Cell culture laboratories in hospitals and universities want an incubator that keeps cells warm in humid, CO2-enriched air and sterilises itself overnight.
We need a CO2 incubator with a front outer door and four shelves.

1. Volume: 800 a year.
2. Chamber: at least 145 litres. Each shelf carries 10 kg, spread out, and its height can be changed.
3. Climate: 37 °C, within 0.5 °C on every shelf, 5% CO2, and humid air from at least 1 litre of water. CO2 is back at 5% within 5 minutes of a half-minute opening.
4. Reaching one shelf must leave the other three closed off. Cultures can be seen without letting chamber air out.
5. Sterilising: dry, at 130 °C or more, with only cultures and water removed. Surfaces that hands grip stay below 55 °C.
6. Cleaning: shelves and their supports come out without tools for the autoclave. Walls are wiped with 70% ethanol, and no wall corner is tighter than 10 mm radius.
7. Space: 750 wide, 800 deep and 1050 mm high, over all fittings, door shut, hoses aside.
8. Mass: 100 kg empty, so that four people can lift it.
9. It must not tip with its doors open and one loaded shelf drawn out.
10. The outer door opens at least 110° with a pull of 50 N at most.
11. Connections: 230 V by IEC 60320 C14, under 900 W; CO2 at 1.4 bar by 6.3 mm bore hose; alarm by RJ12; gas samples by female luer to ISO 80369-7; a way into the chamber for plugs up to 30 mm across.
12. Filters are changed from the front.
13. Electrical safety to IEC 61010-1 and 61010-2-010.

The maker is a laboratory equipment firm with its own metalworking, machining, finishing and assembly. Its suppliers cover castings, mouldings, extrusions, glass, electronics and catalogue parts.

**Design reasoning**

**1. What the hot night and the open door demand**

- Heat: the chamber is 514 wide, 610 high and 525 mm deep, about 164 litres. Its five walls have 1.5 m². Behind 25 mm of fibre board (about 0.06 W/mK) they lose 1.5 x 0.06/0.025 x 105 K = 380 W at 130 °C. The door loses about 130 W through 20 mm.
- Feet: 98 kg of cabinet, 40 kg of load and 1.5 kg of water make 140 kg. If it rocks on two feet with its doors shut, each takes about 70 kg; with them wide open, the front right foot alone can take nearly 90 kg. M8 feet rated at 100 kg would leave a thin margin, so the feet are M10, rated at 200 kg. In the 6 mm foot rails about 80 mm² of thread carries those 880 N, at 11 MPa.
- Tipping: I take the outer door as 16 kg, the inner door as 8 kg and a loaded shelf as 12 kg. At 90° and fully drawn they lie 351, 298 and 231 mm ahead of the front feet, 10,800 kg mm in all. The other 72 kg, about 235 mm behind those feet, gives 16,900 kg mm. The front feet therefore stand only 15 mm behind the cabinet's front face.

**2. Heat the walls directly**

A water jacket holds an even temperature. But 25 mm of water round 1.5 m² weighs 37 kg, against a limit of 100 kg for everything, and unpressurised water boils before 130 °C. Foil heaters bonded to the liner win. Walls, floor, roof and back have 550 W, the door 100 W: 650 W against about 510 W lost. The front frame around the liner has another 60 W and the sensor bay 30 W. A bimetal cut-out at 160 °C sits at the back heater.

Insulation 50 mm thick would fit the allowed width, but it doubles the board's mass and the heaters don't need it.

**3. A liner that hangs clear of the shell**

The liner is 1.5 mm 304L: two rolled halves, a drawn back and a 4 mm front flange, TIG welded. Its corners have 32 mm radius along the chamber and 12 mm round the back.

Bolted straight to the frame, the hot flange would heat the painted front. Twelve G10 washers, 6 mm thick, hold it off. Two GRP blocks, 25 mm square and 189 mm high, carry the rear. Two fans draw room air between insulation and shell.

**4. Four small glass doors in one swinging frame**

- One full pane is simpler, but it opens all four shelves at once.
- Four panes on fixed bars solve that, but a bar then blocks any shelf set level with it.
- So a stainless frame, 548 x 658 mm, carries four panes of 500 x 132 x 5 mm over windows of 486 x 121 mm, and swings away as a whole.

Each pane closes by a quarter-turn knob. The window gasket stands 4.7 mm high in a gap of 3.7 mm, so it is squeezed by 1 mm. Channels stiffen the bars between windows. A slide bar with two ramped hooks latches the frame, and frees it when lifted 14 mm.

**5. Shelves that unhook**

Guides hook into wall brackets with 17 slots at 25.4 mm pitch. The rear brackets have a thumb screw each. With the shelf's own 2 kg, a guide carries 59 N over 440 mm: 59 x 440/8 = 3,200 N mm. Its upright web alone, 15.4 x 1.2 mm, sees 68 MPa, well under the yield of 304. Upper lips on the guides hold a partly drawn shelf level. Nothing keeps a loaded shelf from being pulled right off them, so they need a stop that is released by hand. Where it catches the shelf, how a hand frees it under load, and what the drawn shelf then does to the guides have to be worked out.

**6. Keep the CO2 cell out of the heat**

An infrared cell in the chamber would face 130 °C and condensation. I put it in a lagged aluminium bay in the base, kept warmer than the gas. A 6 L/min pump draws chamber air through a HEPA capsule and pushes it through the cell and back. The sample hoses run along the warm liner, inside its insulation.

Filling 164 litres to 5% takes 8.2 litres of CO2. The valve's 0.5 mm orifice passes an estimated 3.5 L/min, so this takes 2.3 minutes.

**7. An outer door with a cool edge**

Door pan and door liner never touch. Twelve G10 washers, 3 mm thick, separate them, with a 5 mm gap all round that takes the gasket's dart. A magnetic gasket seals and holds the door, so it needs no latch by day. But at night it opens onto 130 °C, so it needs an electric lock that holds until the chamber has cooled. Its place and catch, its wiring and control, and how it stays shut in a power cut have to be worked out.

It turns on two 13.9 mm pins. Bored 10 mm, the upper one passes the door's cables. A 16 kg door pushes each pin sideways with 157 x 310/764 = 64 N, which gives about 6 MPa even at the full 18 mm lever.

**8. Making 800 a year**

- Shell, frame, doors, brackets: laser or turret punching, then bending and welding. This volume doesn't repay press tools for such large panels. Bends need reliefs, and holes must keep away from them.
- Door skins and rear cover are 1.2 mm sheet; base, frame and hood are 1.5 mm. The thinner sheet saves 1.2 kg on the rear cover alone.
- Hood and door pan are painted 5052 aluminium, TIG welded. Steel can't be welded to it, so the pan's hinge blocks and liner brackets, and the earth studs of both, are aluminium too; the hood's stainless hooks are pressed in. Pulled with 50 N at mid-height, one 55 mm edge of the pan by itself bends 0.4 mm, which the gasket's bellows take up.
- Liner back and water pan: drawn, with generous corners.
- Gaskets: moulded silicone inside; extruded EPDM with mitred corners on the outer door.
- Knobs in PPS, bezel and hinge cover in ABS: injection moulded, with draft and even walls.
- Insulation: flat slabs, cut to outline.
- Glass: drilled first, then toughened by the supplier.

**9. Bought in**

Heaters, probes, pump, CO2 cell, valves, filters, fans, power supply, touch screen, mains inlet with switch and 5 A fuse (765 W draws 3.3 A), sockets, luer port, feet, magnet strip and fasteners.

**10. Order of assembly**

1. Weld base and front frame; fit feet, fans, sensor bay, valves and filters while the base is open.
2. Weld the liner, bond on heaters and insulation, and strap it.
3. Slide the liner in from behind; fit supports, tubes and hoses.
4. Fit the electronics panel, then gasket, brackets, guides, shelves and pan.
5. Hang the inner door, fit the valance, and hang the outer door.
6. Hook on the hood, fit the access port and close the back.

**11. Check against the brief**

| Need | Verdict |
|---|---|
| 800 a year | processes suit it; drawing and moulding tools not costed |
| 145 litres | met: 164 |
| 10 kg a shelf, height variable | height met; load to be tested: guides see 68 MPa, but hooks, shelf sag and a loaded, drawn shelf are open |
| 0.5 °C on every shelf | to be tested |
| 1 litre of water | met: 1.5 litres, 25 mm deep in a 37 mm bowl |
| CO2 in 5 minutes | to be tested; 2.3 minutes of gas |
| One shelf at a time, visible | met while each shelf stands behind its own pane |
| 130 °C dry | to be tested; 650 W against 510 W |
| Grip below 55 °C | to be tested; door edge estimated at 48 °C |
| Supports out without tools | met |
| Corners of 10 mm, ethanol | met: 12 at the tightest; walls of 304L |
| 750 x 800 x 1050 | met: 658 x 715 x 919 |
| 100 kg | to be weighed: 98 kg by the sum below, with the door lock and shelf stops to add |
| No tipping | to be tested; estimated margin 1.6 |
| Door 110°, 50 N | met at 126°; pull to be tested, expected 20 to 50 N |
| Under 900 W | met: 740 W of heaters and a 25 W supply |
| Connections | sizes met, with an access way of 36 mm; the CO2 line to be tested at 1.4 bar |
| Filters from the front | met: two valance screws, then a hatch for the capsule |
| IEC 61010 | **missed** until the door lock and shelf stops are worked out; the rest to be tested |

With hood and door pan in steel the cabinet would weigh 112.4 kg, and a steel hood of 1.2 mm sheet would save only about 3 kg. So both are aluminium. In steel they would weigh about 16 + 6 kg; aluminium of the same gauge saves two thirds: 112.4 - 14.8 = 97.6 kg. That leaves about 2 kg for the lock and shelf stops, and a weighing has to confirm it.

Trade-offs I accept:

- The outer door has no handle; fingers take its edge. Nothing swings it shut.
- Fans and CO2 valve are reached only with the hood off.
- The aluminium hood sags about three times as far as a steel one, so nothing heavy may stand on it.
- The lowest shelf has only about 50 mm of window above it, even in the lowest slots. Taller flasks go on another shelf, or in by the opened inner door.

The shelf stops and the door lock aren't in the model that follows. Both guard against injury, and both hold up its release.

design.py (build123d, millimetres) builds the pieces and their assembly, and ends with product, the parts list, where each made piece names the folder of its shop programs. Its other words: bodies: what moves as one, the first standing still; joins: how the copies of a body hold; joints: a tree, each at 0 in the pose drawn; stops: copies that meet at the end of a range; followers: pushed along until they touch; order: each copy with the way it comes from, and how far; show: about six seconds of the product at work; bends: pressed aside as the other moves; carries: the load of its use; yearly: how many are made in a year; spec: the ratings, loads, sizes and flows of such a product; harnesses: wires and cables with their ends, holds and runs, cut to length; fills: oil, gas, sand, potting or vacuum in a vessel, not drawn. Part 1 of 3:

FILE: design.py
"""Direct heat CO2 incubator, 160 L, with four glass doors in its inner door."""

from functools import cache
from itertools import pairwise

from build123d import *


# Cabinet: its front face is y = 0, and the chamber and both doors are centred at the height MID
WIDTH, DEPTH, FLOOR, TOP, MID = 648, 610, 18, 900, 515
T, THIN, SEAM, CHAMFER = 1.5, 1.2, 0.3, 0.5  # 16 and 18 gauge, and the gap at a seam
HALF, DECK, BACK = WIDTH / 2, FLOOR + T, DEPTH - T
FRAME_D, LEDGE, PLINTH, FLANGE = 80, 60, 108, 20
FRAME_LIP, LIP_ZS, HOOD_Y, HOOD_DROP, REAR_FLANGE = 18, (42, 800), FRAME_D + 1, 8, 35  # sides and top are one hood, which hooks into the frame
HOOD_STUD, HOOD_STUD_X, HOOD_STUD_ZS = [(7, -4.3, -2.8), (4, -2.8, -1), (7, -1, 0), (4, 0, T)], 313.5, (200, 760)
HOOD_SCREW_X, HOOD_SCREW_ZS = 296, (50, 100)
VENT, VENT_PITCH, VENT_Y, VENT_BANDS = (13, 4), (25, 6.5), 98, (13, 64)
FRAME_VENT, FRAME_VENT_PITCH, FRAME_VENT_AT = (11, 3.5), (17, 6), (18, TOP - 23)
PILOT, CLEAR = 3.2, 4.5  # holes for sheet screws 4.2
RAIL_X, RAIL_T, FOOT_X, FOOT_YS = 275, 6, 287.5, (15, 545)
COVER_X, COVER_ZS = 312.5, (150, 385, 620, 855)
BRACE_Y, BRACE_T, BRACE_SCREW = 30, 5, 68
BRACE_TAPS, CABLE_WAY, CABLE_HOLE = [(-44, -12), (-44, 12)], (-22, 0), 14  # from the top corner
CLIP_Y, CLIP_Z, CLIP_HOLES = -22, 76, (-14, 14)
VALANCE_STUD, VALANCE_SLIDE, VALANCE_LIP = (-308, 100), 6, 26  # its left end hooks over a stud

# Chamber
ROOM_W, ROOM_H, ROOM_D, ROOM_R, COVE, BACK_D, NOSE = 514, 610, 525, 32, 12, 20, 4
WALL, ROOF = ROOM_W / 2, ROOM_H / 2
BREAK_T, RING_T, RING = 6, 4, (584, 706)
PIVOT_MID, PIVOT_SCREWS, SCREW_Z, STRIKE_X, STRIKE_Z = 251, (-24, 24), 342, 284, 45
CORNER_SCREWS = [(s * PIVOT_MID + x, z) for s in (-1, 1) for z in (-SCREW_Z, SCREW_Z) for x in PIVOT_SCREWS]
SIDE_SCREWS = [(x, z) for x in (-STRIKE_X, STRIKE_X) for z in (-STRIKE_Z, STRIKE_Z)]
SWITCH_AT, SWITCH_TRAVEL = (-252, -319), 3
PORT_Y, PORT_Z, PORT_D, PORT_BORE, PLUG_RIM = 403, 227, 42, 36, 6.5
TUBE_X, TUBE_Z, TUBE_Y, TUBE_D, TUBE_WALL, HOLDER_Y = 233, 266, 50, 8, 1, 70
STUB_AT, TUBE_LEG = (-115, -275), 25
GAS_TUBE, SUCTION_TUBE, RETURN_TUBE = (TUBE_Y, 556, 20, 90), (TUBE_Y, 530, 16, 90), (495, 529, 19, 180)  # y of mouth and bend, radius, angle
PROBE_X, PROBE_Z, PROBE_GAP, GUARD_X, GUARD_REST_X, GUARD_POST = -8, 230, 24, 24, -21, 20
PROBES = [(PROBE_X, PROBE_Z + s * PROBE_GAP / 2) for s in (1, -1)]
WALL_HOLE, WALL_HOLES = 16, [(-TUBE_X, TUBE_Z), (TUBE_X, TUBE_Z), STUB_AT, *PROBES]
FOIL_L, FOIL_T, FOIL_Y, FOIL_LEAD, WOOL, WOOL_Y, BAND_YS = 486, 1, 258, 172, 25, 15, (90, 460)
WOOL_BACK = ROOM_D + T + FOIL_T + WOOL
CUTOUT, CUTOUT_STUDS, LINER_EARTH, DOOR_WOOL, BAY_WOOL = (110, 100), (-12, 12), (20, 343), 20, 10
PROP, PROP_X, PROP_Y, PROP_H, PROP_PILOT = 25, 210, 490, MID - ROOF - T - DECK, (3.4, 12)  # they stand beside the foot rails
DUCT, DUCT_W, DUCT_LAP = [(-140, WOOL_BACK + WOOL), (-140, 450), (-60, 220), (-60, 115)], 66, 15  # keeps the sample hoses on the warm liner
RISER = [(-TUBE_X, TUBE_Z + 10), (-TUBE_X, 150), (-165, -200), (-165, -ROOF)]  # its way up the back

# Shelving
SHELF_W, SHELF_D, SHELF_Y, SHELF_RIM, SHELF_HOLE, SHELF_GRID = 457, 476, 22, 12, 8, (25, 25, 17, 18)
SLOT_PITCH, SLOT_Z, SLOTS, SHELF_SLOTS = 25.4, 292, 17, (0, 5, 10, 16)
GUIDE_L, GUIDE_H, BRACKET_X, BRACKET_H, POST_Z = 440, 13, 231, 530, 246
HEEL, HOOK, LUG = (10, 12), 3.2, 2.8  # a guide leans on its heels, and its lugs keep it hooked when a drawn shelf lifts it
GUIDE_Y, BRACKET_Z = SHELF_Y + 2 * THIN + GUIDE_L / 2, MID - 13
BRACKET_YS = [GUIDE_Y + s * (GUIDE_L / 2 + 1.3) for s in (-1, 1)]
POST = [(9, -1.6, -0.2), (5, -0.2, T + 0.1), (9, T + 0.1, WALL - BRACKET_X - 2.5), (24, WALL - BRACKET_X - 2.5, WALL - BRACKET_X)]
PAN, PAN_H, PAN_T, PAN_RIM, PAN_Y = (305, 254), 38, 0.8, 14, 260

# Inner door
INNER_W, INNER_H, INNER_X, INNER_Y, INNER_D = 548, 658, 6, -8, 17
INNER_LEFT, INNER_FACE = INNER_X - INNER_W / 2, INNER_Y - T
TETHER_Y, TETHER_T = INNER_FACE - 0.8, 0.6  # on the port's squeezed seal
LUER_Y = TETHER_Y - TETHER_T
PIVOT_X, PIVOT_Y, PIVOT_T = 272, -17.5, 2
WINDOW, WINDOW_R, WINDOW_ZS = (486, 121), 33, [152 * (1.5 - k) for k in range(4)]
BAR, BAR_D, BAR_ZS = (20, 488), 14, [(a + b) / 2 for a, b in pairwise(WINDOW_ZS)]
GLASS, GLASS_T, GLASS_R, GLASS_HOLE, PAD_T, GLASS_STUDS = (500, 132), 5, 5, 6, 1, [(-30, -37), (-30, 37)]
KNUCKLE_X, KNUCKLE_R, LEAF_L, SPACER_T, LEAF_STUDS = 260, 2.1, 102, 4, [(9.5, z) for z in (-44, 0, 44)]
PAD, PAD_R, PAD_X, PAD_SHEET = (33, LEAF_L - 2), 3, -22.5, 1.2  # squeezed to PAD_T
LEAF_PIN, GLASS_HOLES = 4, [(KNUCKLE_X + x - INNER_X, z) for x, z in GLASS_STUDS]
KNUCKLE_Y = INNER_FACE - SPACER_T - T - KNUCKLE_R
LEAF_Y = KNUCKLE_Y - KNUCKLE_R - T
GLASS_Y = LEAF_Y + T + PAD_T
KNOB_X, KNOB_R, KNOB_W, KNOB_T, KNOB_POST = -222, 39, 45, 4, 16
WAVE_H = 0.6
KNOB_H = KNOB_POST - T - WAVE_H
KNOB_PIN = (6.9, -6.9)  # runs a quarter turn from wall to wall of the knob's hollow
PIVOT_PIN, RIVET = [(6, -13, -1), (9, -1, 0), (3.9, 0, PIVOT_T)], [(9, -4.1, -2.6), (5, -2.6, 0), (3.9, 0, T)]
LATCH_WAVE = 0.9  # free height of the washers that keep the bar where it is put
LATCH_T, LATCH_LIFT, LATCH_HOOK, RIVET_Y, RIVET_ZS, LATCH_TABS = 2, 14, 89, -18, (-45, 45), (-116.5, 109.5)

# Outer door
DOOR_H, DOOR_FACE, DOOR_BACK, RECESS, RECESS_D = 764, -65, -10, (594, 714), 32
HINGE_X, HINGE_Y, HINGE_T, PIN_D, PIN_BORE, PIN_L, BUSH_D, SWING = 310, -26, 4, 13.9, 10, 18, 16, 126
HINGE_NOSE, NOSE_SCREW, NOSE_SINK = -34, (0, -26), 9.2
BUSH_FLANGE, BLOCK_T, BACKING_Z = 2, 5, 117
SEAL_X, SEAL_Z = 311, 369
GROOVE, DOOR_BREAK_T = 5, 3  # liner and pan don't touch: the gasket's dart snaps in between them
SEAL = [(9, 1.5), (6.5, 3.3), (9, 4.3), (9, 5), (6, 6.3)]  # half of the gasket's bellows
SEAL_FACE = [(6, 10.3), (-5, 10.3), (-8, 11.4), (-8.3, 10.9), (-6, 9.8)]  # with a fin on the inner side
SEAL_FOOT = [(-9, 0), (-7.5, 0), (-7.5, 1.3), (-6.3, 2.6), (-2.7, 2.6), (-1.5, 1.3), (-1.5, 0),  # room for the screws' heads, then the split dart
             (6.9, 0), (6.9, -THIN - 0.1), (5.6, -THIN - 0.1), (7.1, -2.9), (8.1, -2.9), (8.1, 0), (10.6, 0), (10.6, -2.9), (11.4, -2.9), (11.8, -2), (11.8, 0), (13, 0), (13, 1)]
SEAL_SECTION, BELLOWS, MAGNET_SECTION = (half + face + [(-x, y) for x, y in half[::-1]] + foot for half, face, foot in (
    (SEAL, SEAL_FACE, SEAL_FOOT), ([(3.3, 3.3), (8, 4.7), (5.4, 5.7)], [], []), ([(5, 6.3), (5, 9.3)], [], [])))
LINER_INSET, DOOR_SENSOR = 17.5, (-309, -52)
LINER_SCREWS = [(s * (HALF - LINER_INSET), z) for s in (-1, 1) for z in (-345, -115, 115, 345)] + [(x, s * (DOOR_H / 2 - LINER_INSET)) for s in (-1, 1) for x in (-105, 105)]
BEZEL, BEZEL_H, BEZEL_RIM, BEZEL_WALL, BEZEL_Z = (320, 186), 22, 8, 3, 200
OVERLAY, OVERLAY_T, SCREEN, SCREEN_Z, SOCKET_Z = (172, 134), 0.5, (120, 91), -5, 25
BEZEL_BOSSES = [(x, y) for x in (-100, 100) for y in (-55, 55)]
SCREEN_BOSSES, BOSS_Z = [(x, SCREEN_Z + y) for x in (-66, 66) for y in (-58, 58)], 9
CAP, CAP_H, CAP_Y = (60, 100), 19, -28
CAP_SCREW, CAP_SEAT, LUG_Y = (CABLE_WAY[0], 11.5), 21.4, 18.9  # at the back of the hinge cover
DOOR_LEAD_Z, DOOR_EARTH_Z, PAN_EARTH_X, LINING_EARTH_X = 310, 345, 18, -40

BAY_W, BAY_D, BAY_H, BAY_Y, BAY_SCREW, HATCH, HATCH_Z, HATCH_SCREW = 310, 150, 120, 80, 146, (260, 76), 78, 140
BAY_Z, BAY_FLOOR, BAY_BACK, BARB_Z = DECK + BREAK_T, DECK + BREAK_T + T, BAY_Y + BAY_D / 2, 29
CAPSULE_AT, CLIP_SCREW, VALVE_X, SENSOR_X, PUMP_X, LOOP_Y = (33, 38), 32, -85, -35, 75, BAY_BACK - T - BARB_Z
VALVE_HOLES, SENSOR_HOLES, PUMP_HOLES = [(-15, -15), (15, 15)], [(-18, -24), (18, 24)], [(0, -24), (0, 24)]
UNIT_SCREWS = [(x + u, HATCH_Z + v) for x, spots in ((VALVE_X, VALVE_HOLES), (SENSOR_X, SENSOR_HOLES), (PUMP_X, PUMP_HOLES)) for u, v in spots]
BAY_HOLES = [(x, y) for x in (-125, 125) for y in (25, 135)] + [(CAPSULE_AT[0], CAPSULE_AT[1] + CLIP_SCREW)]
BAY_WAYS, AIR_WAY, BAY_HEATER_Z, BAY_LEAD_X, BAY_PROBE_AT = [(x, 45) for x in (-122, 20, 115)], (32, 97), 128, -60, (0, 95)
AIR_X, GAS_X, GAS_VALVE_AT, PERIMETER_LEAD = -172, 260, (200, 330), (215, -364.5)
FILTER_X, FILTER_Y, FILTER_Z, FILTER_WAY = 231, -35, 62, 59
FILTER_WAYS = [(s * FILTER_X + x, FILTER_Z) for s in (-1, 1) for x in (-FILTER_WAY, FILTER_WAY)]
FAN_X, FAN_Y, FAN_HOLES = 200, 215, [(-35.75, -35.75), (35.75, 35.75)]
PANEL_X, PANEL_Y, PANEL_W, PANEL_H, PANEL_FEET = 42, 555, 246, 420, [(-90, 16), (90, 16)]
STAY_Z, STAY_SCREW = 108, 13
STAY_SCREWS = [(PANEL_X + s * (PANEL_W / 2 + T - STAY_SCREW), STAY_Z) for s in (1, -1)]
BOARD, BOARD_T, BOARD_R, BOARD_HOLE, BOARD_Z, STANDOFF = (200, 120), 1.6, 2, 3.2, 320, 8
BOARD_HOLES = [(x, y) for x in (-94, -32, 94) for y in (-55, 55)]
CHANNELS = ["PERIMETER", "BAY", "FLOOR", "SIDES", "TOP_BACK", "DOOR"]  # the heaters on J3 to J8
SOCKETS = {"J1": (-76, 44.5), "J2": (-44, 44.5), **{f"J{k + 3}": (82 - 20 * k, 44.5) for k in range(6)},
           "J9": (-56, -48), "J10": (-80, -8), "J11": (22, -48), "J12": (60, -48), "J13": (84, -22), "J15": (-83, -40)}
SUPPLY_X, SUPPLY_Z, SUPPLY_HOLES, PANEL_EARTHS = 25, 125, (-27.5, 27.5), [(x, 405) for x in (100, 75, 50, -70, -109)]
LANES, LANE_YS = (-55, -15, 25), (520, 370)  # heaters, sensors and drives cross the base side by side
TIES = [(-109, 300), (-109, 200), *[(x - PANEL_X, 200) for x in LANES[1:]], (60, 200), (109, 200), (109, 300), (85, 200)]
INLET_X, INLET_Z, REMOTE_X, REMOTE_HOLE = 195, 76, 120, (17, 20)
BASE_EARTHS, COVER_EARTH, HOOD_EARTH, BAY_EARTH, RING_LUG = [(170, 505), (140, 505)], (-28, -15), (575, 440), (-125, 125), 0.8

X, Y, Z = Vector(1, 0, 0), Vector(0, 1, 0), Vector(0, 0, 1)
CUT = Mode.SUBTRACT
FRONT = Plane.XZ


def on(origin, normal=Z, up=None):
    """The place whose z is normal and whose y is up."""
    return Location(Plane(origin, (up or (Z if abs(normal.Z) < 1 else Y)).cross(normal), normal))


def block(xs, ys, zs, mode=Mode.ADD):
    with Locations(tuple(sum(span) / 2 for span in (xs, ys, zs))):
        Box(*(abs(b - a) for a, b in (xs, ys, zs)), mode=mode)


def rod(d, z0, z1, spots=((0, 0),), plane=Plane.XY, mode=Mode.ADD):
    with Locations(*[plane.offset((z0 + z1) / 2).location * Pos(*spot) for spot in spots]):
        Cylinder(d / 2, abs(z1 - z0), mode=mode)


def holes(d, spots, plane=Plane.XY, depth=6):
    rod(d, -depth, depth, spots, plane, CUT)


def plate(size, r, z0, z1, at=(0, 0), plane=Plane.XY, mode=Mode.ADD, taper=0):
    with BuildSketch(plane.offset(z0)) as outline, Locations(at):
        RectangleRounded(*size, r)
    extrude(outline.sketch, z1 - z0, mode=mode, taper=taper)


def prism(points, z0, z1, plane=Plane.XY, mode=Mode.ADD):
    with BuildSketch(plane.offset(z0)) as outline:
        Polygon(*points, align=None)
    extrude(outline.sketch, z1 - z0, dir=plane.z_dir, mode=mode)


def slots(size, spots, plane, angle=0):
    with BuildSketch(plane) as outline, Locations(*spots):
        SlotOverall(*size, rotation=angle)
    extrude(outline.sketch, 4, both=True, mode=CUT)


def staggered(first, pitch, count, rows):
    return [(first[0] + (k + row % 2 / 2) * pitch[0], first[1] - row * pitch[1]) for row in range(rows) for k in range(count - row % 2)]


def turned(*profile):
    with BuildPart() as p:
        with BuildSketch(Plane.XZ):
            Polygon(*profile, align=None)
        revolve(axis=Axis.Z)
    return p.part


def shouldered(steps):
    """A pin of steps (diameter, from, to), with a chamfer where it starts."""
    (r, start), *outline = [(d / 2, z) for d, *span in steps for z in span]
    return turned((0, start), (r - CHAMFER, start), (r, start + CHAMFER), *outline, (0, outline[-1][1]))


def fold(plane, line, t, span, r=None):
    """Sheet bent square along a line, with its thickness to the left, over a span of the plane's normal."""
    r, points = r or t, [Vector(point) for point in line]
    left = [Z.cross(b - a).normalized() for a, b in pairwise(points)]
    other = [point + t * way for point, way in zip(points, [left[0], *(a + b for a, b in pairwise(left)), left[-1]])]
    with BuildSketch(plane.offset(span[0])) as section:
        Polygon(*points, *other[::-1], align=None)
        for (a, b), *corners in zip(pairwise(left), points[1:], other[1:]):
            for corner, radius in zip(corners, (r + t, r) if a.cross(b).Z > 0 else (r, r + t)):
                fillet(section.vertices().sort_by_distance(corner)[0], radius)
    extrude(section.sketch, span[1] - span[0], dir=plane.z_dir)


def tray(place, size, t, walls, lips=(0, 0, 0, 0), closed=True):
    """A folded tray by its outside sizes. Walls and their lips stand at -x, +x, -y, +y; a negative lip turns outward."""
    def side(x, wall, lip):
        top = wall - t * (lip < 0)
        return [(x, 0), (x, top), (x - lip * x / abs(x), top)][:1 + bool(wall) + bool(lip)]

    a, b = size[0] / 2, size[1] / 2
    inset = [2 * t * bool(wall) for wall in walls]
    tops = [wall - 2 * t * bool(lip) for wall, lip in zip(walls, lips)]
    with BuildPart() as p:
        fold(Plane.XZ, side(-a, walls[0], lips[0])[::-1] + side(a, walls[1], lips[1]), t, (inset[3] - b, b - inset[2]))
        fold(Plane.YZ, side(-b, walls[2], lips[2])[::-1] + side(b, walls[3], lips[3]), t, (inset[0] - a, a - inset[1]))
        for i, j, sx, sy in ((0, 2, -1, -1), (1, 2, 1, -1), (0, 3, -1, 1), (1, 3, 1, 1)):
            if closed and walls[i] and walls[j]:
                block((sx * (a - t), sx * a), (sy * (b - 2 * t), sy * b), (2 * t, tops[i]))
                block((sx * (a - 2 * t), sx * (a - t - SEAM)), (sy * (b - t), sy * b), (2 * t, tops[j]))
    add(p.part.moved(place))


def loop(size, r, section):
    """A gasket round a rounded rectangle; its section is given outward from that line, and along z."""
    with BuildPart() as p:
        with BuildSketch(Plane.XZ), Locations((size[0] / 2, 0)):
            Polygon(*section, align=None)
        sweep(path=Wire.make_rect(*size).fillet_2d(r, Wire.make_rect(*size).vertices()), is_frenet=True)
    return p.part


def corner(spots, s):
    return [(s * (HALF + x), BRACE_Y + s * y) for x, y in spots]


# Cabinet

def make_base():
    rear = Plane((0, BACK - T, -FLOOR), X, -Y)
    with BuildPart() as p:
        tray(Pos(0, BACK / 2), (WIDTH - 2 * T, BACK - 2 * T), T, (FLANGE, FLANGE, FLANGE, PLINTH), closed=False)
        for x in (-FAN_X, FAN_X):
            for y, length in ((0, 76), (10, 72), (20, 62), (30, 42)):  # fan grille
                slots((length, 7), [(x, FAN_Y + v) for v in {y, -y}], Plane.XY)
            holes(PILOT, [(x + u, FAN_Y + v) for u, v in FAN_HOLES])
        holes(PILOT, BAY_HOLES + [(PANEL_X + x, PANEL_Y + y) for x, y in PANEL_FEET] + VALVE_SCREWS)
        holes(CLEAR, [(-PROP_X, PROP_Y), (PROP_X, PROP_Y)])
        slots((6, 3), [(x + u, y) for x in LANES for y in LANE_YS for u in (-4, 4)], Plane.XY, 90)
        holes(12, [(s * FOOT_X, y) for s in (-1, 1) for y in FOOT_YS])
        for s in (-1, 1):
            block((s * (HALF - FLANGE - 1), s * HALF), (BACK - 3 * T, BACK), (0, PLINTH), CUT)  # lets the hood's front flange by
            holes(PILOT, [(s * HOOD_SCREW_X, z) for z in HOOD_SCREW_ZS], rear)
        holes(CLEAR, STAY_SCREWS, rear)
        holes(12.5, [(x, DECK + BARB_Z) for x in (AIR_X, GAS_X)], rear)
        plate((27.5, 47.5), 2, -3, 3, (INLET_X, INLET_Z), rear, CUT)
        plate(REMOTE_HOLE, 1, -3, 3, (REMOTE_X, INLET_Z), rear, CUT)
    return p.part


def make_foot_rail():
    with BuildPart() as p:
        plate((60, 640), 5, -RAIL_T, 0, (RAIL_X - FOOT_X, 0))
        holes(10, [(0, y - RAIL_Y) for y in FOOT_YS], depth=RAIL_T)  # M10
    return p.part


def make_front_frame():
    with BuildPart() as p:
        tray(on((0, 0, (TOP + FLOOR) / 2 - MID), Y), (WIDTH, TOP - FLOOR), T, (FRAME_D, FRAME_D, 0, FRAME_D), (0, 0, 0, FRAME_LIP))
        block((-HALF, HALF), (FRAME_D - 2 * T, FRAME_D), (LIP_ZS[0] - T - MID, LIP_ZS[1] + T - MID), CUT)
        for s in (-1, 1):
            fold(Plane.XY.offset(-MID), [(s * HALF, FRAME_D / 2), (s * HALF, FRAME_D), (s * (HALF - FRAME_LIP), FRAME_D)][::s], T, LIP_ZS)
        plate((ROOM_W + 4 * T, ROOM_H + 4 * T), ROOM_R + 2 * T, -3, 1, plane=FRONT, mode=CUT)
        holes(CLEAR, CORNER_SCREWS + SIDE_SCREWS, FRONT)
        holes(8.5, [SWITCH_AT], FRONT)
        holes(4, [(VALANCE_STUD[0], VALANCE_STUD[1] - MID)], FRONT)
        holes(16, [(x, z - MID) for x, z in FILTER_WAYS], FRONT)
        plate(HATCH, 6, -3, 1, (0, HATCH_Z - MID), FRONT, CUT)  # way into the sensor bay
        holes(PILOT, [(x, HATCH_Z - MID) for x in (-HATCH_SCREW, HATCH_SCREW)], FRONT)
        top, lips = Plane.XY.offset(TOP - MID), FRONT.offset(-FRAME_D)
        keyholes = [(x, z + HOOD_DROP - MID) for x in (-HOOD_STUD_X, HOOD_STUD_X) for z in HOOD_STUD_ZS]
        holes(7.5, keyholes, lips)
        slots((HOOD_DROP + 4, 4.6), [(x, z - HOOD_DROP / 2) for x, z in keyholes], lips, 90)
        for s in (-1, 1):
            slots(FRAME_VENT, [(y, z - MID) for y, z in staggered(FRAME_VENT_AT, FRAME_VENT_PITCH, 4, 7)], Plane.YZ.offset(s * HALF))
            holes(CLEAR, [(BRACE_Y, TOP - BRACE_SCREW - MID)], Plane.YZ.offset(s * HALF))
            for d, spots in ((5.5, BRACE_TAPS), (CABLE_HOLE, [CABLE_WAY])):
                holes(d, corner(spots, s), top)
    return p.part


def side_panel(port):
    depth, height = BACK - HOOD_Y, TOP - FLOOR
    with BuildPart() as p:
        tray(on((0, BACK - depth / 2, -height / 2), -X, -Z), (depth, height), T, (FLANGE, REAR_FLANGE, LEDGE, 0), (0, 0, 15, 0))
        block((-FLANGE, 0), (HOOD_Y, HOOD_Y + 2 * T), (-height, DECK + FLANGE - TOP), CUT)
        slots(VENT, [spot for z in VENT_BANDS for spot in staggered((VENT_Y, -z), VENT_PITCH, 18, 5)], Plane.YZ)
        holes(PILOT, [(COVER_X - HALF, z - TOP) for z in COVER_ZS], FRONT.offset(-BACK))
        holes(CLEAR, [(HOOD_SCREW_X - HALF, z - TOP) for z in HOOD_SCREW_ZS], FRONT.offset(-BACK))
        holes(4, [(HOOD_STUD_X - HALF, z - TOP) for z in HOOD_STUD_ZS], FRONT.offset(-HOOD_Y))
        if port:
            holes(PORT_D, [(PORT_Y, MID + PORT_Z - TOP)], Plane.YZ)
    return p.part


def make_right_side():
    return side_panel(True)


def make_left_side():
    return mirror(side_panel(False), Plane.YZ)


def make_top_cover():
    depth = BACK - HOOD_Y
    with BuildPart() as p:
        tray(on((0, BACK - depth / 2, 0), -Z, -Y), (WIDTH - 2 * LEDGE, depth), T, (15, 15, FLANGE, FLANGE))
    return p.part


def make_rear_cover():
    low = FLOOR + PLINTH - 10
    with BuildPart() as p:
        plate((WIDTH - 6, TOP - 3 - low), 4, 0, THIN, (0, (TOP - 3 + low) / 2 - MID))
        holes(CLEAR, [(x, z - MID) for x in (-COVER_X, COVER_X) for z in COVER_ZS])
        slots(VENT, staggered((-PANEL_X - 3 * VENT_PITCH[0], DECK + BOARD_Z - MID), VENT_PITCH, 7, 7), Plane.XY)  # let the alarm out
    return p.part


def make_corner_brace():  # carries the upper hinge on either side
    with BuildPart() as p:
        fold(FRONT, [(-T, -BRACE_SCREW - 10), (-T, -T), (-62, -T)], BRACE_T, (-26, 26))
        for s in (-1, 1):
            block((-8, 0), (s * 8, s * 30), (-90, -22), CUT)
        holes(5, BRACE_TAPS, depth=8)  # M5
        holes(CABLE_HOLE, [CABLE_WAY], depth=8)
        holes(4, [(0, -BRACE_SCREW)], Plane.YZ, 8)  # M4
    return p.part


def make_blanking_plate():
    with BuildPart() as p:
        plate((51, 54), 3, 0, T, (-28, 0))
        holes(5.5, BRACE_TAPS)
    return p.part


def make_valance():
    depth, top = -DOOR_FACE - SEAM, Plane.XY.offset(PLINTH)
    x, z = VALANCE_STUD[0] - VALANCE_SLIDE, VALANCE_STUD[1] - FLOOR
    with BuildPart() as p:
        tray(on((0, DOOR_FACE, PLINTH / 2), Y), (WIDTH, PLINTH), THIN, (depth, depth - 1, depth, depth), (0, VALANCE_LIP, 0, 0))
        block((10 - HALF, VALANCE_LIP - HALF), (-5, 0), (2 * THIN, z - 20), CUT)  # clears the filter's hose
        holes(7.5, [(x, z)], FRONT)
        slots((VALANCE_SLIDE + 5, 4.6), [(x + VALANCE_SLIDE / 2, z)], FRONT)
        block((HINGE_X - 14 - VALANCE_SLIDE, HALF - THIN - 0.1), (-10, 0), (PLINTH - 3, PLINTH + 1), CUT)
        block((HINGE_X - 4.5 - VALANCE_SLIDE, HINGE_X + 4.5), (HINGE_Y + NOSE_SCREW[1] - 6, 0), (PLINTH - 3, PLINTH + 1), CUT)  # slides on round the hinge's nut
        holes(16, [(-HINGE_X, HINGE_Y)], top)
        holes(3, [(-HINGE_X + u, HINGE_Y + v) for u in (-6, 6) for v in (-14, 14)], top)
        holes(CLEAR, [(CLIP_Y, CLIP_Z - FLOOR + v) for v in CLIP_HOLES], Plane.YZ.offset(HALF))
    return p.part


def make_valance_clip():
    with BuildPart() as p:
        fold(Plane.XY, [(0, CLIP_Y - 10), (0, 0), (-22, 0)], T, (-21, 21))
        holes(PILOT, [(CLIP_Y, z) for z in CLIP_HOLES], Plane.YZ)
    return p.part


# Chamber

def liner_half(s):
    a, b = WALL + T, ROOF + T
    with BuildPart() as p:
        fold(FRONT, [(s * a, 0), (s * a, s * b), (-s * a, s * b), (-s * a, 0)], T, (BACK_D - ROOM_D, NOSE), ROOM_R)
        if s > 0:
            holes(PORT_D, [(PORT_Y, PORT_Z)], Plane.YZ.offset(WALL))
    return p.part


def make_upper_liner():
    return liner_half(1)


def make_lower_liner():
    return liner_half(-1)


def back_form(grow, depth=BACK_D):
    with BuildPart() as p:
        plate((ROOM_W + 2 * grow, ROOM_H + 2 * grow), ROOM_R + grow, -grow, depth)
        fillet(p.edges().group_by(Axis.Z)[0], COVE + grow)
    return p.part


def make_liner_back():
    with BuildPart() as p:
        add(back_form(T))
        add(back_form(0), mode=CUT)
        holes(WALL_HOLE, WALL_HOLES)
    return p.part


def make_liner_flange():  # tapped M4 and M8 x 0.75
    with BuildPart() as p:
        plate(RING, 6, -RING_T, 0)
        plate((ROOM_W + 2 * T + SEAM, ROOM_H + 2 * T + SEAM), ROOM_R + T, -RING_T, 0, mode=CUT)
        holes(4, CORNER_SCREWS + SIDE_SCREWS)
        holes(8, [SWITCH_AT])
    return p.part


def make_thermal_break():  # one at each screw keeps the liner off the frame, and the sensor bay off the base
    return make_ring(CLEAR, 16, BREAK_T)


def make_switch_spacer():
    return make_ring(8.5, 20, BREAK_T)


def make_liner_support():
    with BuildPart() as p:
        block((-PROP / 2, PROP / 2), (-PROP / 2, PROP / 2), (0, PROP_H))
        holes(PROP_PILOT[0], [(0, 0)], depth=PROP_PILOT[1])
    return p.part


WOOL_SPAN, WOOL_SIDE, WOOL_ROOF = (WOOL_Y - FOIL_Y, WOOL_BACK - FOIL_Y), ROOF + T + FOIL_T, WALL + T + FOIL_T + WOOL
PORT_ON_WALL, WOOL_DEEP = (-PORT_Z, PORT_Y - FOIL_Y), (0, 2 * WOOL)


def insulation(half, span=WOOL_SPAN):
    block((-half, half), span, (FOIL_T, FOIL_T + WOOL))
    rod(20, *WOOL_DEEP, [(0, FOIL_LEAD)], mode=CUT)


def strip(line, width):
    return [(x + s * width / 2, y) for s in (-1, 1) for x, y in line[::s]]


def prop_notches():
    for x in (-PROP_X, PROP_X):
        block((x - PROP / 2 - 1, x + PROP / 2 + 1), (PROP_Y - PROP / 2 - 1 - FOIL_Y, DEPTH), WOOL_DEEP, CUT)


def make_left_insulation():
    with BuildPart() as p:
        insulation(WOOL_SIDE)
    return p.part


def make_right_insulation():
    with BuildPart() as p:
        insulation(WOOL_SIDE)
        rod(PORT_D + 4, *WOOL_DEEP, [PORT_ON_WALL], mode=CUT)
    return p.part


def make_top_insulation():
    with BuildPart() as p:
        insulation(WOOL_ROOF)
    return p.part


def make_floor_insulation():
    with BuildPart() as p:
        insulation(WOOL_ROOF)
        prop_notches()
        block((-SWITCH_AT[0] - 25, HALF), (-DEPTH, 70 - FOIL_Y), WOOL_DEEP, CUT)
        prism([(-x, y - FOIL_Y) for x, y in strip(DUCT, DUCT_W)], *WOOL_DEEP, mode=CUT)
    return p.part


def make_back_insulation():
    with BuildPart() as p:
        insulation(WOOL_ROOF - WOOL, (-ROOF, ROOF))
        rod(19, *WOOL_DEEP, [(-TUBE_X, TUBE_Z)], mode=CUT)
        plate((19, PROBE_GAP + 19), 9, *WOOL_DEEP, (-PROBE_X, PROBE_Z), mode=CUT)
        plate((34, 19), 9, *WOOL_DEEP, (-CUTOUT[0], CUTOUT[1]), mode=CUT)
        prism([(-x, z) for x, z in strip(RISER, 20)], *WOOL_DEEP, mode=CUT)
        block((-STUB_AT[0] - 10, -STUB_AT[0] + 10), (-ROOF, STUB_AT[1] + 10), WOOL_DEEP, CUT)
    return p.part


def make_duct_cover():
    line = [*DUCT[:-1], (DUCT[-1][0], DUCT[-1][1] - DUCT_LAP)]
    with BuildPart() as p:
        prism(strip(line, DUCT_W + 2 * DUCT_LAP), 0, WOOL)
        for x in (VALVE_X, SENSOR_X):
            block((x - 7, x + 7), (0, LOOP_Y + 15), WOOL_DEEP, CUT)
    return p.part


def make_riser_cover():
    with BuildPart() as p:
        block((WOOL - WOOL_ROOF, DUCT[0][0] + DUCT_W / 2 + DUCT_LAP), (-WOOL_SIDE - WOOL, RISER[0][1] + DUCT_LAP), (0, WOOL))
    return p.part


GASKET = [(-2, 0), (-0.25, -6), (0.25, -6), (0.25, NOSE), (T - 0.25, NOSE), (T - 0.25, 0), (5, 0), (5, 5.5), (3, 5.5), (5.6, 8.9), (4.9, 9.5), (1.8, 5.5), (-2, 5.5)]


def make_inner_gasket():  # grips the liner's nose; the shut door bends its lip by 1.5, and the pan slides up its ramp
    return loop((ROOM_W, ROOM_H), ROOM_R, GASKET)


def chamber_tube(start, bend, r, angle):
    with BuildPart() as p:
        with BuildLine():
            run = Line((0, start - ROOM_D), (0, bend - ROOM_D))
            arc = JernArc(run @ 1, run % 1, r, -angle)
            Line(arc @ 1, arc @ 1 + (arc % 1) * TUBE_LEG)
        with BuildSketch(FRONT.offset(ROOM_D - start)):
            Circle(TUBE_D / 2)
            Circle(TUBE_D / 2 - TUBE_WALL, mode=CUT)
        sweep()
    return p.part


def make_ceiling_tube():
    return chamber_tube(*GAS_TUBE)


def make_suction_tube():
    return chamber_tube(*SUCTION_TUBE)


def make_return_stub():
    return chamber_tube(*RETURN_TUBE)


def make_tube_holder():
    with BuildPart() as p:
        fold(FRONT, [(-8, 0), (WALL - TUBE_X, 0), (WALL - TUBE_X, 14)], T, (-7, 7))
        fillet(p.edges().filter_by(Axis.Z).group_by(Axis.X)[0], 5)
        holes(8.5, [(0, 0)])
    return p.part


def make_probe_guard():
    with BuildPart() as p:
        fold(Plane.YZ, [(-22, -10), (-22, 0), (22, 0), (22, -10)][::-1], THIN, (-50, 12))
        holes(3.4, [(0, 0)])
    return p.part


def make_port_sleeve():  # grips both walls by 0.5 a side, and catches behind the liner
    a, r, wall = PORT_BORE / 2, PORT_D / 2 + 0.5, WALL - HALF
    return turned((a, 2), (23, 2), (24, 1), (24, 0), (r, 0), (r, wall), (r + 1.5, wall), (r + 1.5, wall - 1), (r - 1.5, wall - 4), (a, wall - 4))


def make_port_plug():  # its vent of 4 lets out what the valves let in
    return turned((2, 7), (18.5, 7), (19, PLUG_RIM), (17, -18), (13.5, -18), (13, 2), (2, 2))


# Shelving

def make_wall_post():
    return shouldered(POST)


def make_wall_bracket():
    with BuildPart() as p:
        tray(Pos(), (26, BRACKET_H), T, (14, 14, 0, 0))
        with Locations(*[(0, SLOT_Z + THIN + k * SLOT_PITCH - BRACKET_Z) for k in range(SLOTS)]):
            Box(3.2, 17, 6, align=(Align.CENTER, Align.MIN, Align.CENTER), mode=CUT)
        slots((13.4, 5.4), [(0, z - 4.2) for z in (-POST_Z, POST_Z)], Plane.XY, 90)
        holes(9.5, [(0, z - 8) for z in (-POST_Z, POST_Z)])
    return p.part


def make_shelf_guide():
    end, high = GUIDE_L / 2, GUIDE_H + THIN
    with BuildPart() as p:
        fold(FRONT, [(-11, -THIN), (0, -THIN), (0, high), (-6.5, high)], THIN, (-end, end))
        fold(Plane.XY, [(9, end + THIN), (0, end + THIN), (0, -end - THIN), (9, -end - THIN)][::-1], THIN, (THIN, high - 2 * THIN))
        for s in (-1, 1):
            block((T + SEAM, 9), (s * (end + THIN), s * (end + 2 * THIN)), (THIN - HOOK, high - 2 * THIN + LUG))
            block((-12, 0), (s * (end - HEEL[0] - 2), s * end), (-THIN, THIN), CUT)
            block((-THIN, 0), (s * (end - HEEL[0]), s * end), (-HEEL[1], THIN))
    return p.part


def make_shelf():
    a, y = SHELF_W / 2 - 2 * THIN, -SHELF_D / 2
    with BuildPart() as p:
        tray(Pos(0, THIN), (SHELF_W, SHELF_D - 2 * THIN), THIN, (SHELF_RIM, SHELF_RIM, 0, SHELF_RIM), closed=False)
        fold(Plane.YZ, [(y + 5, THIN), (y, THIN), (y, THIN - SHELF_RIM)], THIN, (3 - a, a - 3))
        for s in (-1, 1):
            prism([(s * (a - 3), -5), (s * (a - 3), -SHELF_RIM), (s * (a - 10), -SHELF_RIM)], -y - 2, 1 - y, FRONT, CUT)
        with GridLocations(*SHELF_GRID):
            Cylinder(SHELF_HOLE / 2, 6, mode=CUT)
    return p.part


def pan_form(inset):
    """The bowl of the water pan under its rim: outside at 0, inside at one thickness."""
    mouth = [side - 2 * (PAN_RIM + inset) for side in PAN]
    with BuildPart() as p:
        plate([side + 20 for side in PAN], 45, PAN_H - PAN_T + inset, PAN_H + 20)
        plate(mouth, 36 - inset, PAN_H - PAN_T + inset, inset)
        fillet(p.edges().group_by(Axis.Z)[0], 14 - inset)
        fillet(p.faces().filter_by(Axis.Z).sort_by(Axis.Z)[1].inner_wires()[0].edges(), 4 + inset)
    return p.part


def make_water_pan():
    with BuildPart() as p:
        add(pan_form(0))
        add(pan_form(PAN_T), mode=CUT)
        plate(PAN, 36 + PAN_RIM, 0, PAN_H + 1, mode=Mode.INTERSECT)
    return p.part


# Inner door

def make_inner_frame():
    with BuildPart() as p:
        tray(on((0, INNER_Y, 0), -Y), (INNER_W, INNER_H), T, (INNER_D,) * 4)
        for z in WINDOW_ZS:
            plate(WINDOW, WINDOW_R, 0, 12, (0, z), FRONT, CUT)
        holes(4, [(KNUCKLE_X + x - INNER_X, z + v) for z in WINDOW_ZS for x, v in LEAF_STUDS], FRONT, 12)
        holes(6.5, [(0, 0)], FRONT, 12)
        for s in (-1, 1):
            holes(6.3, [(PIVOT_X - INNER_X, PIVOT_Y)], Plane.XY.offset(s * INNER_H / 2))
        holes(4, [(RIVET_Y, z) for z in RIVET_ZS], Plane.YZ.offset(-INNER_W / 2))
    return p.part


def make_frame_bar():  # stiffens a bar between two windows against their gaskets and the sample port
    with BuildPart() as p:
        tray(Pos(), BAR, T, (BAR_D, BAR_D, 0, 0))
        holes(6.5, [(0, 0)])
    return p.part


def make_pivot_bracket():  # serves above and below
    with BuildPart() as p:
        fold(Plane.YZ, [(-24, 0), (0, 0), (0, 19)], PIVOT_T, (-31, 31))
        fillet(p.edges().filter_by(Axis.Y).group_by(Axis.Z)[-1], 4)
        slots((CLEAR + 2, CLEAR), [(x, SCREW_Z - INNER_H / 2 - 1) for x in PIVOT_SCREWS], FRONT, 90)  # set the door's height
        holes(4, [(s * (PIVOT_X - PIVOT_MID), PIVOT_Y) for s in (-1, 1)])
    return p.part


def make_pivot_pin():
    return shouldered(PIVOT_PIN)


WINDOW_GASKET = [(-3, -3), (4, -3), (4, -T), (0, -T), (0, 0), (4, 0), (4, 2), (-1.4, 2), (1, 3.9), (0.5, 4.7), (-3, 2.2)]


def make_window_gasket():
    return loop(WINDOW, WINDOW_R, WINDOW_GASKET)


def make_glass():  # toughened after drilling, by the glass works
    with BuildPart() as p:
        plate(GLASS, GLASS_R, 0, GLASS_T)
        holes(GLASS_HOLE, GLASS_HOLES)
    return p.part


def hinge_leaf(reach, first, studs, d):
    outer, pitch = KNUCKLE_R + T, LEAF_L / 9
    with BuildPart() as p:
        block((outer + 0.5, reach), (KNUCKLE_R, outer), (-LEAF_L / 2, LEAF_L / 2))
        fillet(p.edges().filter_by(Axis.Y).group_by(Axis.X)[-1], 4)
        with BuildSketch(*[Plane.XY.offset((k - 4) * pitch) for k in range(first, 9, 2)]):
            Circle(outer)
            Circle(KNUCKLE_R, mode=CUT)
            Rectangle(outer, outer, align=Align.MIN, mode=CUT)
            with Locations((0, KNUCKLE_R)):
                Rectangle(outer + 1, T, align=Align.MIN)
        extrude(amount=pitch / 2 - 0.15, both=True)
        holes(d, [(abs(x), z) for x, z in studs], FRONT)
    return p.part


def make_frame_leaf():
    return hinge_leaf(16.5, 0, LEAF_STUDS, CLEAR)


def make_glass_leaf():
    return hinge_leaf(40, 1, GLASS_STUDS, 4)


def make_leaf_pin():
    with BuildPart() as p:
        Cylinder(LEAF_PIN / 2, LEAF_L)
    return p.part


def make_leaf_spacer():
    with BuildPart() as p:
        plate((13, LEAF_L), 2, 0, SPACER_T, (10, 0))
        holes(CLEAR, LEAF_STUDS)
    return p.part


def make_glass_pad():
    with BuildPart() as p:
        plate(PAD, PAD_R, 0, PAD_SHEET, (PAD_X, 0))
        holes(CLEAR, GLASS_STUDS)
    return p.part


def make_knob_disc():
    with BuildPart() as p:
        rod(2 * KNOB_R, 0, T)
        block((-50, INNER_X - GLASS[0] / 2 - KNOB_X), (-50, 50), (0, T), CUT)
        holes(7.1, [(0, 0)])
        holes(3, [KNOB_PIN])
    return p.part


def knob_form():
    w = KNOB_W / 2
    with BuildPart() as p:
        with BuildSketch():
            with BuildLine():
                Polyline((16, w), (-26, w), (-34, 14), (-34, -14), (-26, -w), (16, -w))
                ThreePointArc((16, -w), (16 + w, 0), (16, w))
            make_face()
        extrude(amount=KNOB_T - 1.5, taper=2)
        extrude(p.faces().sort_by(Axis.Z)[-1], 1.5, taper=65)  # the ramp that draws the glass onto its gasket
        plate((44, 22), 5, KNOB_T, KNOB_H, taper=3)
        fillet(p.edges().group_by(Axis.Z)[-1], 2)
    return p.part


def make_knob():
    with BuildPart() as p:
        add(knob_form())
        with BuildSketch():
            RectangleRounded(39, 17, 3)
            Circle(6, mode=CUT)
        extrude(amount=KNOB_H - 2.5, taper=1.5, mode=CUT)
        Cone(3.8, 3.65, KNOB_H, align=(Align.CENTER, Align.CENTER, Align.MIN), mode=CUT)
    return p.part


def make_keeper():
    with BuildPart() as p:
        fold(Plane.XY, [(0, 12), (0, -T), (18.5, -T)], T, (-KNOB_W / 2, KNOB_W / 2))
        fillet(p.edges().filter_by(Axis.Y).group_by(Axis.X)[-1], 5)
    return p.part


def make_latch_bar():
    front = INNER_Y - INNER_D
    with BuildPart() as p:
        block((-LATCH_T, 0), (front, -2), (LATCH_TABS[0] - 5.5, LATCH_TABS[1] + 5.5))
        for z in LATCH_TABS:
            fold(Plane.XY, [(-LATCH_T, front + 3), (-LATCH_T, front - 4), (14, front - 4)], LATCH_T, (z - 5.5, z + 5.5))
        slots((LATCH_LIFT + 5.2, 5.2), [(RIVET_Y, z - LATCH_LIFT / 2) for z in RIVET_ZS], Plane.YZ, 90)
        for z in (-LATCH_HOOK, LATCH_HOOK):  # hooks with a ramp of 12 degrees
            low = z - LATCH_LIFT - 2.5
            prism([(-12.5, z + 2), (-12.5, low), (0, low), (0, low + 5), (-5, low + 5), (-7, z - 2), (-7, z + 2)], -3, 0, Plane.YZ, CUT)
    return p.part


def make_latch_rivet():
    return shouldered(RIVET)


def make_latch_strike():
    end = LATCH_HOOK + 1
    with BuildPart() as p:
        fold(Plane.YZ, [(-12, -end), (0, -end), (0, end), (-12, end)], 2, (-23, -5))
        for s in (-1, 1):
            block((-5, -0.4), (-12, -7), (s * (end - 2), s * end))
        slots((CLEAR + 3, CLEAR), [(-STRIKE_X - INNER_LEFT, z) for z in (-STRIKE_Z, STRIKE_Z)], FRONT)  # set it to the latch
    return p.part


# Outer door

def make_door_pan():
    with BuildPart() as p:
        tray(on((0, DOOR_FACE, 0), Y), (WIDTH, DOOR_H), THIN, (DOOR_BACK - DOOR_FACE,) * 4)
        for s in (-1, 1):
            for d, x in ((BUSH_D, HINGE_X), (BUSH_D + 0.2, -HINGE_X)):
                holes(d, [(x, HINGE_Y)], Plane.XY.offset(s * DOOR_H / 2))
        holes(12.5, [DOOR_SENSOR], Plane.XY.offset(-DOOR_H / 2))
        holes(3.4, [(x, BEZEL_Z + z) for x, z in BEZEL_BOSSES], FRONT.offset(-DOOR_FACE))
        holes(30, [(0, BEZEL_Z + SOCKET_Z)], FRONT.offset(-DOOR_FACE))
    return p.part


def make_door_liner():
    a, b = RECESS[0] / 2, RECESS[1] / 2
    u, v = HALF - THIN - GROOVE, DOOR_H / 2 - THIN - GROOVE
    with BuildPart() as p:
        tray(on((0, DOOR_BACK - RECESS_D, 0), Y), RECESS, THIN, (RECESS_D,) * 4, (a - u, a - u, b - v, b - v))
        for s in (-1, 1):
            block((s * (a + 2 * THIN), s * u), (DOOR_BACK - THIN, DOOR_BACK), (-v, v))
        holes(3.4, LINER_SCREWS, FRONT.offset(-DOOR_BACK))
    return p.part


def make_liner_bracket():
    with BuildPart() as p:
        fold(Plane.XY, [(LINER_INSET - THIN, -14), (LINER_INSET - THIN, 0), (-5, 0)], THIN, (-10, 10))
        holes(2.3, [(0, 0)], FRONT)
    return p.part


def make_door_break():
    return make_ring(3.4, 9, DOOR_BREAK_T)


def make_edge_insulation():  # keeps the door's edge cool to the hand
    with BuildPart() as p:
        block((-17, 17), (-103, 103), (0, DOOR_WOOL))
    return p.part


def make_door_insulation():
    a, b = RECESS[0] / 2, RECESS[1] / 2
    with BuildPart() as p:
        block((-a, a), (-b, b), (FOIL_T, FOIL_T + DOOR_WOOL))
        block((-55, 35), (BEZEL_Z, b), (0, 30), CUT)
        holes(20, [(x, BEZEL_Z + z) for x, z in BEZEL_BOSSES], depth=30)
    return p.part


def mitre(half):
    extrude(amount=half + 14, both=True)
    prism([(14, -half - 14), (14, half + 14), (-10, half - 10), (-10, 10 - half)], -12, 5, FRONT, Mode.INTERSECT)


def door_gasket(half):  # four mitred lengths are bonded into one frame
    with BuildPart() as p:
        with BuildSketch():
            Polygon(*SEAL_SECTION, align=None)
            for hollow in (BELLOWS, MAGNET_SECTION):
                Polygon(*hollow, align=None, mode=CUT)
        mitre(half)
    return p.part


def make_long_gasket():
    return door_gasket(SEAL_Z)


def make_short_gasket():
    return door_gasket(SEAL_X)


def make_hinge_plate():
    with BuildPart() as p:
        plate((CAP[0] - 7, CAP[1] - 7), 4, 0, HINGE_T, (-CAP[0] / 2, CAP_Y))
        holes(5.5, BRACE_TAPS)
        holes(CABLE_HOLE, [CABLE_WAY])
        holes(PIN_D + 0.1, [(HINGE_X - HALF, HINGE_Y - BRACE_Y)])
    return p.part


def make_hinge_block():  # spreads a pin's load into the door
    with BuildPart() as p:
        plate((56, 26), 3, -BLOCK_T / 2, BLOCK_T / 2, (-17, 0))
        holes(BUSH_D, [(0, 0)])
    return p.part


def make_hinge_backing():  # ties the lower hinge to the side of the frame
    with BuildPart() as p:
        fold(Plane.XY, [(-70, 0), (0, 0), (0, 70)], BRACE_T, (-25, 25))
    return p.part


def make_hinge_bracket(drilled=True):
    with BuildPart() as p:
        fold(Plane.YZ, [(-HINGE_Y, -30), (-HINGE_Y, 0), (0, 0)], HINGE_T, (-13, 11))
        plate((26, 13 - HINGE_NOSE), 3, -HINGE_T, 0, (0, (13 + HINGE_NOSE) / 2))
        holes(PIN_D + 0.1, [(0, 0)])
        if drilled:
            with Locations(NOSE_SCREW):
                CounterSinkHole(CLEAR / 2, NOSE_SINK / 2, counter_sink_angle=90)
    return p.part


def make_hinge_pin():  # hollow for the door's wires
    with BuildPart() as p:
        rod(PIN_D, 0, PIN_L)
        Hole(PIN_BORE / 2)
        chamfer(p.edges().filter_by(GeomType.CIRCLE), CHAMFER)
    return p.part


def cap_form(inset):
    with BuildPart() as p:
        plate([side - 2 * inset for side in CAP], 5 - inset, 0, CAP_H - inset, (-CAP[0] / 2, CAP_Y), taper=4)
        fillet(p.edges().group_by(Axis.Z)[-1], 3 - inset)
    return p.part


def bosses(spots, z0, z1, floor):
    """Bosses for sheet screws 2.9, with their pilot holes."""
    for r, end, taper, mode in ((3, z1, -1, Mode.ADD), (1.25, floor, 0.5, CUT)):
        with BuildSketch(Plane.XY.offset(z0)) as ends, Locations(*spots):
            Circle(r)
        extrude(ends.sketch, end - z0, taper=taper, mode=mode)


def make_hinge_cover(drilled=True):
    with BuildPart() as p:
        add(cap_form(0))
        add(cap_form(2), mode=CUT)
        if drilled:
            holes(3.4, [CAP_SCREW], FRONT.offset(-CAP_SEAT))
    return p.part


def make_cover_lug():
    with BuildPart() as p:
        fold(Plane.YZ, [(LUG_Y - 9.5, HINGE_T), (LUG_Y, HINGE_T), (LUG_Y, CAP_H - 3.2)], THIN, (CAP_SCREW[0] - 12, CAP_SCREW[0] + 12))
        holes(2.3, [CAP_SCREW], FRONT.offset(-LUG_Y))
    return p.part


def bezel_form(inset):
    a, b, rim, top = BEZEL[0] / 2, BEZEL[1] / 2, BEZEL_RIM - inset, BEZEL_H - inset
    u, v = OVERLAY[0] / 2 + 2, OVERLAY[1] / 2 + 4 - inset / 2
    with BuildPart() as p:
        with BuildSketch(Plane.XZ):
            with BuildLine():
                Polyline((0, top), (u, top))
                TangentArc((u, top), (a, rim), tangent=(1, 0))
                Polyline((a, rim), (a, 0), (0, 0))
                mirror(about=Plane.YZ)
            make_face()
        extrude(amount=b, both=True)
        prism([(-b, 0), (b, 0), (b, rim - inset / 4), (v, top + 0.5), (-v, top + 0.5), (-b, rim - inset / 4)], -a, a, Plane.YZ, Mode.INTERSECT)
        plate([side - 2 * inset for side in BEZEL], 5 - inset, 0, BEZEL_H, mode=Mode.INTERSECT, taper=2)
        if not inset:
            plate([side + 0.4 for side in OVERLAY], 2, top - OVERLAY_T, top, mode=CUT)
    return p.part

def make_bezel():
    with BuildPart() as p:
        add(bezel_form(0))
        add(bezel_form(BEZEL_WALL), mode=CUT)
        for spots, z in ((BEZEL_BOSSES, 0), (SCREEN_BOSSES, BOSS_Z)):
            bosses(spots, z, BEZEL_H - 2, BEZEL_H - BEZEL_WALL - 1)
        plate([side + 1 for side in SCREEN], 1, 0, BEZEL_H, (0, SCREEN_Z), mode=CUT)
    return p.part


def make_overlay():
    with BuildPart() as p:
        plate(OVERLAY, 2, -OVERLAY_T, 0)
        plate(SCREEN, 1, -OVERLAY_T, 0, (0, SCREEN_Z), mode=CUT)
    return p.part


# Sensor bay and electrics

def make_bay_tray():
    back = FRONT.offset(-BAY_BACK)
    with BuildPart() as p:
        tray(Pos(0, BAY_Y, BAY_Z), (BAY_W, BAY_D), T, (BAY_H, BAY_H, 0, BAY_H), (18, 18, 0, 0))
        holes(CLEAR, BAY_HOLES, Plane.XY.offset(BAY_Z))
        holes(PILOT, [(-BAY_SCREW, BAY_Y), (BAY_SCREW, BAY_Y)], Plane.XY.offset(BAY_Z + BAY_H))
        holes(16, [AIR_WAY], Plane.YZ.offset(-BAY_W / 2))
        holes(16, BAY_WAYS, back)
        holes(5.4, UNIT_SCREWS, back)
        holes(4, [BAY_EARTH], back)
    return p.part


def make_bay_lid():
    with BuildPart() as p:
        plate((BAY_W, BAY_D), 4, 0, T)
        holes(CLEAR, [(-BAY_SCREW, 0), (BAY_SCREW, 0)])
        holes(16, [(x, LOOP_Y - BAY_Y) for x in (VALVE_X, SENSOR_X)])
    return p.part


def make_bay_insulation():
    with BuildPart() as p:
        plate((BAY_W - 40, BAY_D), 4, 0, BAY_WOOL)
        holes(20, [(x, LOOP_Y - BAY_Y) for x in (VALVE_X, SENSOR_X)], depth=BAY_WOOL)
    return p.part


def make_bay_side_insulation():
    with BuildPart() as p:
        plate((BAY_D, BAY_H), 4, 0, BAY_WOOL, (BAY_Y, BAY_Z + BAY_H / 2))
        holes(20, [AIR_WAY], depth=BAY_WOOL)
    return p.part


def make_bay_back_insulation():
    with BuildPart() as p:
        plate((BAY_W + 2 * BAY_WOOL, BAY_H), 4, 0, BAY_WOOL, (0, BAY_Z + BAY_H / 2))
        holes(20, BAY_WAYS, depth=BAY_WOOL)
        plate((18, 40), 4, 0, BAY_WOOL, (BAY_LEAD_X, BAY_HEATER_Z + 11), mode=CUT)
        holes(9, UNIT_SCREWS, depth=BAY_WOOL)
        plate((18, 60), 8, 0, BAY_WOOL, (BAY_EARTH[0], BAY_EARTH[1] - 21), mode=CUT)
    return p.part


def make_bay_hatch():
    with BuildPart() as p:
        plate((2 * HATCH_SCREW + 20, HATCH[1] + 14), 4, 0, T)
        holes(CLEAR, [(-HATCH_SCREW, 0), (HATCH_SCREW, 0)])
    return p.part


def make_filter_bracket():
    with BuildPart() as p:
        fold(Plane.YZ, [(0, 15 - FILTER_Y), (0, 0), (20, 0)], T, (-15, 15))
        holes(16, [(0, -FILTER_Y)], FRONT)
    return p.part


def make_panel_stay():
    with BuildPart() as p:
        fold(Plane.XY, [(0, PANEL_Y + 4 * T - BACK + T), (0, 0), (-22, 0)], T, (-10, 10))
        holes(PILOT, [(-STAY_SCREW, 0)], FRONT)
    return p.part
